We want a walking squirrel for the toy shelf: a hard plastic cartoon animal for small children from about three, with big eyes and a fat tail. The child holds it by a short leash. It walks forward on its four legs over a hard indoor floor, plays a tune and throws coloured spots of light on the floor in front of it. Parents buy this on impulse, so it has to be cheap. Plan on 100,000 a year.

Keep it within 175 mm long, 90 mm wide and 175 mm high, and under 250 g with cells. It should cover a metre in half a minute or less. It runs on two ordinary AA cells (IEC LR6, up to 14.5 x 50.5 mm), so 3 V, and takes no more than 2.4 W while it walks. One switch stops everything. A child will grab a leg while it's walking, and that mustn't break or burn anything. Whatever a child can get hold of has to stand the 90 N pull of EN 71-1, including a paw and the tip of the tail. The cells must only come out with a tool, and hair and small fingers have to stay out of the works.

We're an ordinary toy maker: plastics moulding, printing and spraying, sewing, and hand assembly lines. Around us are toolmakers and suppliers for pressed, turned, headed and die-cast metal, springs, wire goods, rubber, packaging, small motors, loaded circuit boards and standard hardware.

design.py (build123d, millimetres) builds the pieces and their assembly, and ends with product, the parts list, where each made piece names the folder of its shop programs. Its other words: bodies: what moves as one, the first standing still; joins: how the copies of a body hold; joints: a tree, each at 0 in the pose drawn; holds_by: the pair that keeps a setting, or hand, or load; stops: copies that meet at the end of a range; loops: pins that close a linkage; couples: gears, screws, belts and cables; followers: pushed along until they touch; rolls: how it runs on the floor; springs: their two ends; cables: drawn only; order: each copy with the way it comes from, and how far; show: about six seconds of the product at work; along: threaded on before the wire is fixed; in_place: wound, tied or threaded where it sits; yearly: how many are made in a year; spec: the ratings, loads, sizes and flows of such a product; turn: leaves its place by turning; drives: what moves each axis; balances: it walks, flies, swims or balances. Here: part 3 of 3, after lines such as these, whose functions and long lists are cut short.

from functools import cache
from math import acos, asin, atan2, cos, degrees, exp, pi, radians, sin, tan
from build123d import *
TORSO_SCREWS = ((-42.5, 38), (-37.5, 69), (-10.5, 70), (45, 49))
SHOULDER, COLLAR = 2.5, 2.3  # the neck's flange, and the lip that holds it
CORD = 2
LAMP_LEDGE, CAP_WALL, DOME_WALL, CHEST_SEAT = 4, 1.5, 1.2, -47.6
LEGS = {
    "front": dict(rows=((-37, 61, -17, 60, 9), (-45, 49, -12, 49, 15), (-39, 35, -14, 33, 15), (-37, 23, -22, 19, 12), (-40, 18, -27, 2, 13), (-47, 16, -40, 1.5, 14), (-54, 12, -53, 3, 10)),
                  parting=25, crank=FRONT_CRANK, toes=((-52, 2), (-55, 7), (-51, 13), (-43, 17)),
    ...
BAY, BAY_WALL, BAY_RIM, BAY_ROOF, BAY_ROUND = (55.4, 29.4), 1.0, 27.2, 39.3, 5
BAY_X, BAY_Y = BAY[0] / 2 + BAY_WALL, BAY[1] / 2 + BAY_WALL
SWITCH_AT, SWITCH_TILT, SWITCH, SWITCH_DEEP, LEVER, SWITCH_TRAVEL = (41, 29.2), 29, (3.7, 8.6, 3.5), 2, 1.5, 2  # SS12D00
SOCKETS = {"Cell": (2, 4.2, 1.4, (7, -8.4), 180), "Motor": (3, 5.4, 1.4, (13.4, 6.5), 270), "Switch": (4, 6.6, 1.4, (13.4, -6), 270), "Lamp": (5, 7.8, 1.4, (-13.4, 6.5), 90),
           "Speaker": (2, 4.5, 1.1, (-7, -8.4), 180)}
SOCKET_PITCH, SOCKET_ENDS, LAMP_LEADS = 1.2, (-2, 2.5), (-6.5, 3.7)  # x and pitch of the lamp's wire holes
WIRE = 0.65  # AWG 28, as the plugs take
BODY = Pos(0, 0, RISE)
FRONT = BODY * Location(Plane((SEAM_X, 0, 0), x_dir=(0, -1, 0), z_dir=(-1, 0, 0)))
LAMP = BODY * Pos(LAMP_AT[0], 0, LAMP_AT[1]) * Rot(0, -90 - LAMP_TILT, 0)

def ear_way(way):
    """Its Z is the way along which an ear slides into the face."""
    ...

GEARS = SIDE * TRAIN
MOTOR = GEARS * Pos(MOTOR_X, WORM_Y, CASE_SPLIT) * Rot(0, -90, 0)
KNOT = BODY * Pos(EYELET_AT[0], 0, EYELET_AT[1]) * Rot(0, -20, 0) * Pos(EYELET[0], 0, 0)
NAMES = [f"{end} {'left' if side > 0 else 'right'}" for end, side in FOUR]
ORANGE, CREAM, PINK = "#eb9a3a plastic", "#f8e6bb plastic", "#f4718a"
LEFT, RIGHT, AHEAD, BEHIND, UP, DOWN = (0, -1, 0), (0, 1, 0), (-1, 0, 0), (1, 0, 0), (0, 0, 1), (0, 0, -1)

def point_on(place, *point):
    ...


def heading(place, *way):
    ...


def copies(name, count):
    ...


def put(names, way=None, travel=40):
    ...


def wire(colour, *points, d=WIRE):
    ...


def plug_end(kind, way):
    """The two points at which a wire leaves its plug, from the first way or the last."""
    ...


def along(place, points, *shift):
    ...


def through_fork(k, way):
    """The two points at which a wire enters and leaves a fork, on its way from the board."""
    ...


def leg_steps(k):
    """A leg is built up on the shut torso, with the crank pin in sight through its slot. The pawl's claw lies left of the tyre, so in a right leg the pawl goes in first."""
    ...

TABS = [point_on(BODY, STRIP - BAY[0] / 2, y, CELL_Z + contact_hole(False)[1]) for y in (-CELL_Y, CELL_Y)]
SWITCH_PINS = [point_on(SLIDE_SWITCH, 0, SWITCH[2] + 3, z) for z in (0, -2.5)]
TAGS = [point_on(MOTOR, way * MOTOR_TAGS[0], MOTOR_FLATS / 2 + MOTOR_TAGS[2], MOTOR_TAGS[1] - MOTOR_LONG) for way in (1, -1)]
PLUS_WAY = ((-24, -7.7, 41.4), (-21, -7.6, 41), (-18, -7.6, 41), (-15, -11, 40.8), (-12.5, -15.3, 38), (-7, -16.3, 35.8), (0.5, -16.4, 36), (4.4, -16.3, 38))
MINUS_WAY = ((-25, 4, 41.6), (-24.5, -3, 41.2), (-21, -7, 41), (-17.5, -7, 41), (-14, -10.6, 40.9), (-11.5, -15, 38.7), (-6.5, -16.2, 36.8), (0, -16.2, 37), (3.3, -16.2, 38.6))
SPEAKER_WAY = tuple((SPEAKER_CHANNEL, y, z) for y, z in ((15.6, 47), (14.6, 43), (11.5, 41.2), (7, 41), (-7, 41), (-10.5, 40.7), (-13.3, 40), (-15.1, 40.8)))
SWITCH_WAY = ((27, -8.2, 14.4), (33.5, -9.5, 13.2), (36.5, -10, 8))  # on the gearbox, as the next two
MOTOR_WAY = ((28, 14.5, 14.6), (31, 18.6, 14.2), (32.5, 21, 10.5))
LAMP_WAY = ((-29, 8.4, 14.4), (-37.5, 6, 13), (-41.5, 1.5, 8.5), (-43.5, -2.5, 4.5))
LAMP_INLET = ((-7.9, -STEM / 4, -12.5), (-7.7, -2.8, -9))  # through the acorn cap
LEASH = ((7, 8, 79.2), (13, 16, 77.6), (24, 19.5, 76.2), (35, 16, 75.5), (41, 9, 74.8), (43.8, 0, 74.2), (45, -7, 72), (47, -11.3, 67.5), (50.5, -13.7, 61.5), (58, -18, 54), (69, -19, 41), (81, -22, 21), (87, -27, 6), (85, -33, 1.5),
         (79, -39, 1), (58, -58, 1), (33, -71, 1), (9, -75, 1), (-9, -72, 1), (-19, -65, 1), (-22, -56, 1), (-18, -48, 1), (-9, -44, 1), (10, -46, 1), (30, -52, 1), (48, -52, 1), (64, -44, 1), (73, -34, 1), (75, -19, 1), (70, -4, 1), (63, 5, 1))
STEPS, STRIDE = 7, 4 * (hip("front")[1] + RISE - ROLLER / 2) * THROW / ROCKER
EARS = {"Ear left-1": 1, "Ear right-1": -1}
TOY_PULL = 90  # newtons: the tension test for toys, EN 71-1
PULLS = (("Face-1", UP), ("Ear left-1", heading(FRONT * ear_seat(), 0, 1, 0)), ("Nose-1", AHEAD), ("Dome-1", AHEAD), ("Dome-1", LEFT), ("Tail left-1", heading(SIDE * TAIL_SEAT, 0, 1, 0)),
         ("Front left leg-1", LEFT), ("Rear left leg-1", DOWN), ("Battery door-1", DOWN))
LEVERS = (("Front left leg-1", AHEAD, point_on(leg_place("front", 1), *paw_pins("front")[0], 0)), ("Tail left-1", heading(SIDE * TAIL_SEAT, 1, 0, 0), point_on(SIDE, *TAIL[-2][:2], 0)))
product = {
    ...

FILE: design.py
    # Cells: 3 V from two AA cells behind 0.5 ohm, through the cell plug (3 A) and the sound board's 1.25 A resettable fuse: 0.8 A walking, 1.1 A with a leg held, 1.7 A for a moment at the start.
    # Motor (0.15 A idle, 2.1 A and 3.5 mN m stalled at 3 V): straight off the fuse through MOSFET Q1 and the motor plug (2 A): 0.6 A rated, 0.9 A while the clutch slips, 1.5 A at the start.
    # Switched rail, through the switch plug and the slide switch (0.5 A): 0.17 A mean, 0.3 A at most. It holds Q1 on, so the switch stops everything, and feeds the melody chip
    # and the speaker, 0.12 A mean, through MOSFET Q2 and the speaker plug. Lamp rail: 5 V from step-up U2, down to 1.8 V of cells, through the lamp plug: 19 mA red, 12 mA green and blue.
    "cables": [
        wire("red", TABS[0], *along(BODY, PLUS_WAY), *plug_end("Cell", -1)[::-1]),
        wire("black", TABS[1], *along(BODY, MINUS_WAY), *plug_end("Cell", 1)[::-1]),
        *(wire(colour, *plug_end("Switch", -way), *through_fork(2, way), *along(GEARS, SWITCH_WAY, 0, way * WIRE / 2, 0), *more)
          for colour, way, more in (("red", 1, (point_on(GEARS, 38, -10.2, 1.5), SWITCH_PINS[1])), ("orange", -1, (point_on(GEARS, 37.8, -11.2, 3.5), SWITCH_PINS[0])))),
        wire("blue", *plug_end("Motor", -1), *through_fork(1, 1), *along(GEARS, MOTOR_WAY, -0.35, 0.3, 0), point_on(GEARS, 33, 21.6, 3), TAGS[1]),
        wire("red", *plug_end("Motor", 1), *through_fork(1, -1), *along(GEARS, MOTOR_WAY, 0.35, -0.3, 0), TAGS[0]),
        *(wire("white", *along(BODY, SPEAKER_WAY, way * WIRE / 2, 0, 0), *plug_end("Speaker", -way)[::-1]) for way in (-1, 1)),
        *(wire(colour, *plug_end("Lamp", way), *through_fork(0, way), *along(GEARS, LAMP_WAY, way * -0.3, way * 0.4, 0), *along(LAMP, LAMP_INLET, way * 0.45, way * -0.2, 0),
               point_on(LAMP, LAMP_LEADS[0], -way * LAMP_LEADS[1] / 2, -LAMP_LEDGE)) for colour, way in (("black", -1), ("yellow", 1))),  # yellow takes 5 V to the lamp board's pad 1, on the left
        wire(PINK, point_on(KNOT, 2, 2.5, 0), *LEASH, d=CORD),
    ],
    "order": [
        {"group": "motor", "steps": [put(["Motor-1", "Motor shaft-1"]), put("Worm-1", heading(MOTOR, 0, 0, 1), 20)]},
        {"group": "clutch", "steps": [put("Wheel pin-1"), put("Clutch spring-1", RIGHT), put("Thrust washer-1", RIGHT), put("Worm wheel-1", RIGHT), put("Clutch pinion-1", RIGHT)]},
        *({"group": f"{end} shaft", "steps": [put(f"Crank shaft-{k + 1}"), put(f"Crank gear-{k + 1}", RIGHT, 20)]} for k, end in enumerate(LEGS)),
        {"group": "sound board", "steps": [put("Sound board-1"), put([f"{kind} socket-1" for kind in SOCKETS], LEFT, 10)]},
        {"group": "gearbox", "steps": [
            put("Gearbox left-1"), put(copies("Idler pin", 2), RIGHT), put("@clutch", RIGHT), put("@motor", RIGHT), put(copies("Idler", 2), RIGHT),
            put("@front shaft", RIGHT, 50), put("@rear shaft", RIGHT, 50),  # each gear's timing hole over a pin of the jig
            put("Gearbox right-1", RIGHT), put(copies("Gearbox screw", 3), RIGHT), put(["Crank-1", "Crank-3"], LEFT, 15), put(["Crank-2", "Crank-4"], RIGHT, 15),
            put("@sound board", LEFT), put(copies("Board screw", 2), LEFT), put("Motor plug-1", LEFT, 10)]},
        *({"group": f"{name} roller", "steps": [put(f"Roller-{k + 1}"), put(f"Tyre-{k + 1}", RIGHT, 10)]} for k, name in enumerate(NAMES)),
        {"group": "terminal", "steps": [put("Terminal-2"), put("Cell spring-2", BEHIND, 10)]},
        {"group": "bridge", "steps": [put("Bridge contact-1"), put("Cell spring-1", AHEAD, 10)]},
        {"group": "tray", "steps": [put("Battery tray-1"), put("Door nut-1", DOWN, 15), put("Terminal-1", DOWN, 25), put("@terminal", DOWN, 25), put("@bridge", DOWN, 25)]},
        {"group": "lamp board", "steps": [put("Lamp board-1"), put("LED-1", heading(LAMP, 0, 0, 1), 10)]},
        {"group": "lamp", "steps": [put("Acorn cap-1"), put("@lamp board", heading(LAMP, 0, 0, 1), 20), put("Dome-1", heading(LAMP, 0, 0, 1), 20)]},
        {"group": "muzzle", "steps": [put("Muzzle-1"), put("Nose-1", AHEAD, 15), put("Nose screw-1", BEHIND, 50)]},
        {"group": "face", "steps": [put("Face-1"), put(["Eye left-1", "Eye right-1"], BEHIND, 45), put("@muzzle", AHEAD, 50), put(copies("Muzzle screw", 2), BEHIND, 45),
                                    *(put(ear, heading(FRONT * ear_way(way), 0, 0, -1), 25) for ear, way in EARS.items())]},
        # Each unit comes with its own lead, and all are plugged in while the board lies open on top
        put("Torso right-1"), put("Speaker-1", LEFT, 50), put(["Switch-1", "Switch lever-1"], LEFT), put("@tray", LEFT), put("@lamp", LEFT, 45), put("@gearbox", LEFT, 55),
        put([f"{kind} plug-1" for kind in SOCKETS if kind != "Motor"], LEFT, 10), put("Torso left-1", LEFT, 45), put(copies("Torso screw", len(TORSO_SCREWS)), RIGHT, 50),
        *(step for k in range(4) for step in leg_steps(k)),
        {"put": ["Head back-1"], "path": [[SHOULDER + 0.2, 0, 0], [0, 0, 30]]}, put("@face", AHEAD, 55), put(copies("Head screw", 2), BEHIND, 100),
        put("Tail left-1", LEFT, 45), put("Tail right-1", RIGHT, 45), put(["Tail screw-1", "Tail root screw-1"], RIGHT, 50), {"put": ["Leash knot-1"], "in_place": "tied"},
        put("Cell-1", DOWN, 45), put("Cell-2", DOWN, 45), put("Screw keeper-1", DOWN, 30),  # the keeper is pushed on the screw behind the door first, and they go on as one
        {"put": ["Battery door-1"], "turn": {"at": point_on(BODY, -BAY_X - 1.4, 0, BAY_RIM), "axis": RIGHT, "angle": 6}, "path": [[1.4, 0, 0], [0, 0, -35]]}, put("Door screw-1", DOWN, 30),
    ],
    "show": [{"move": {"switch": SWITCH_TRAVEL}, "seconds": 0.5}, {"light": True, "seconds": 0.5}, {"move": {"front crank": 360 * STEPS, "roll": STRIDE * STEPS}, "seconds": 5, "steady": True}],
    "spec": {"size": [150, 78, 155], "grams": 183, "volts": 3, "watts": 2.4,
             "loads": [{"on": copy, "newtons": TOY_PULL, "way": way} for copy, way in PULLS] + [{"on": copy, "newtons": TOY_PULL, "way": way, "at": at} for copy, way, at in LEVERS]},
}
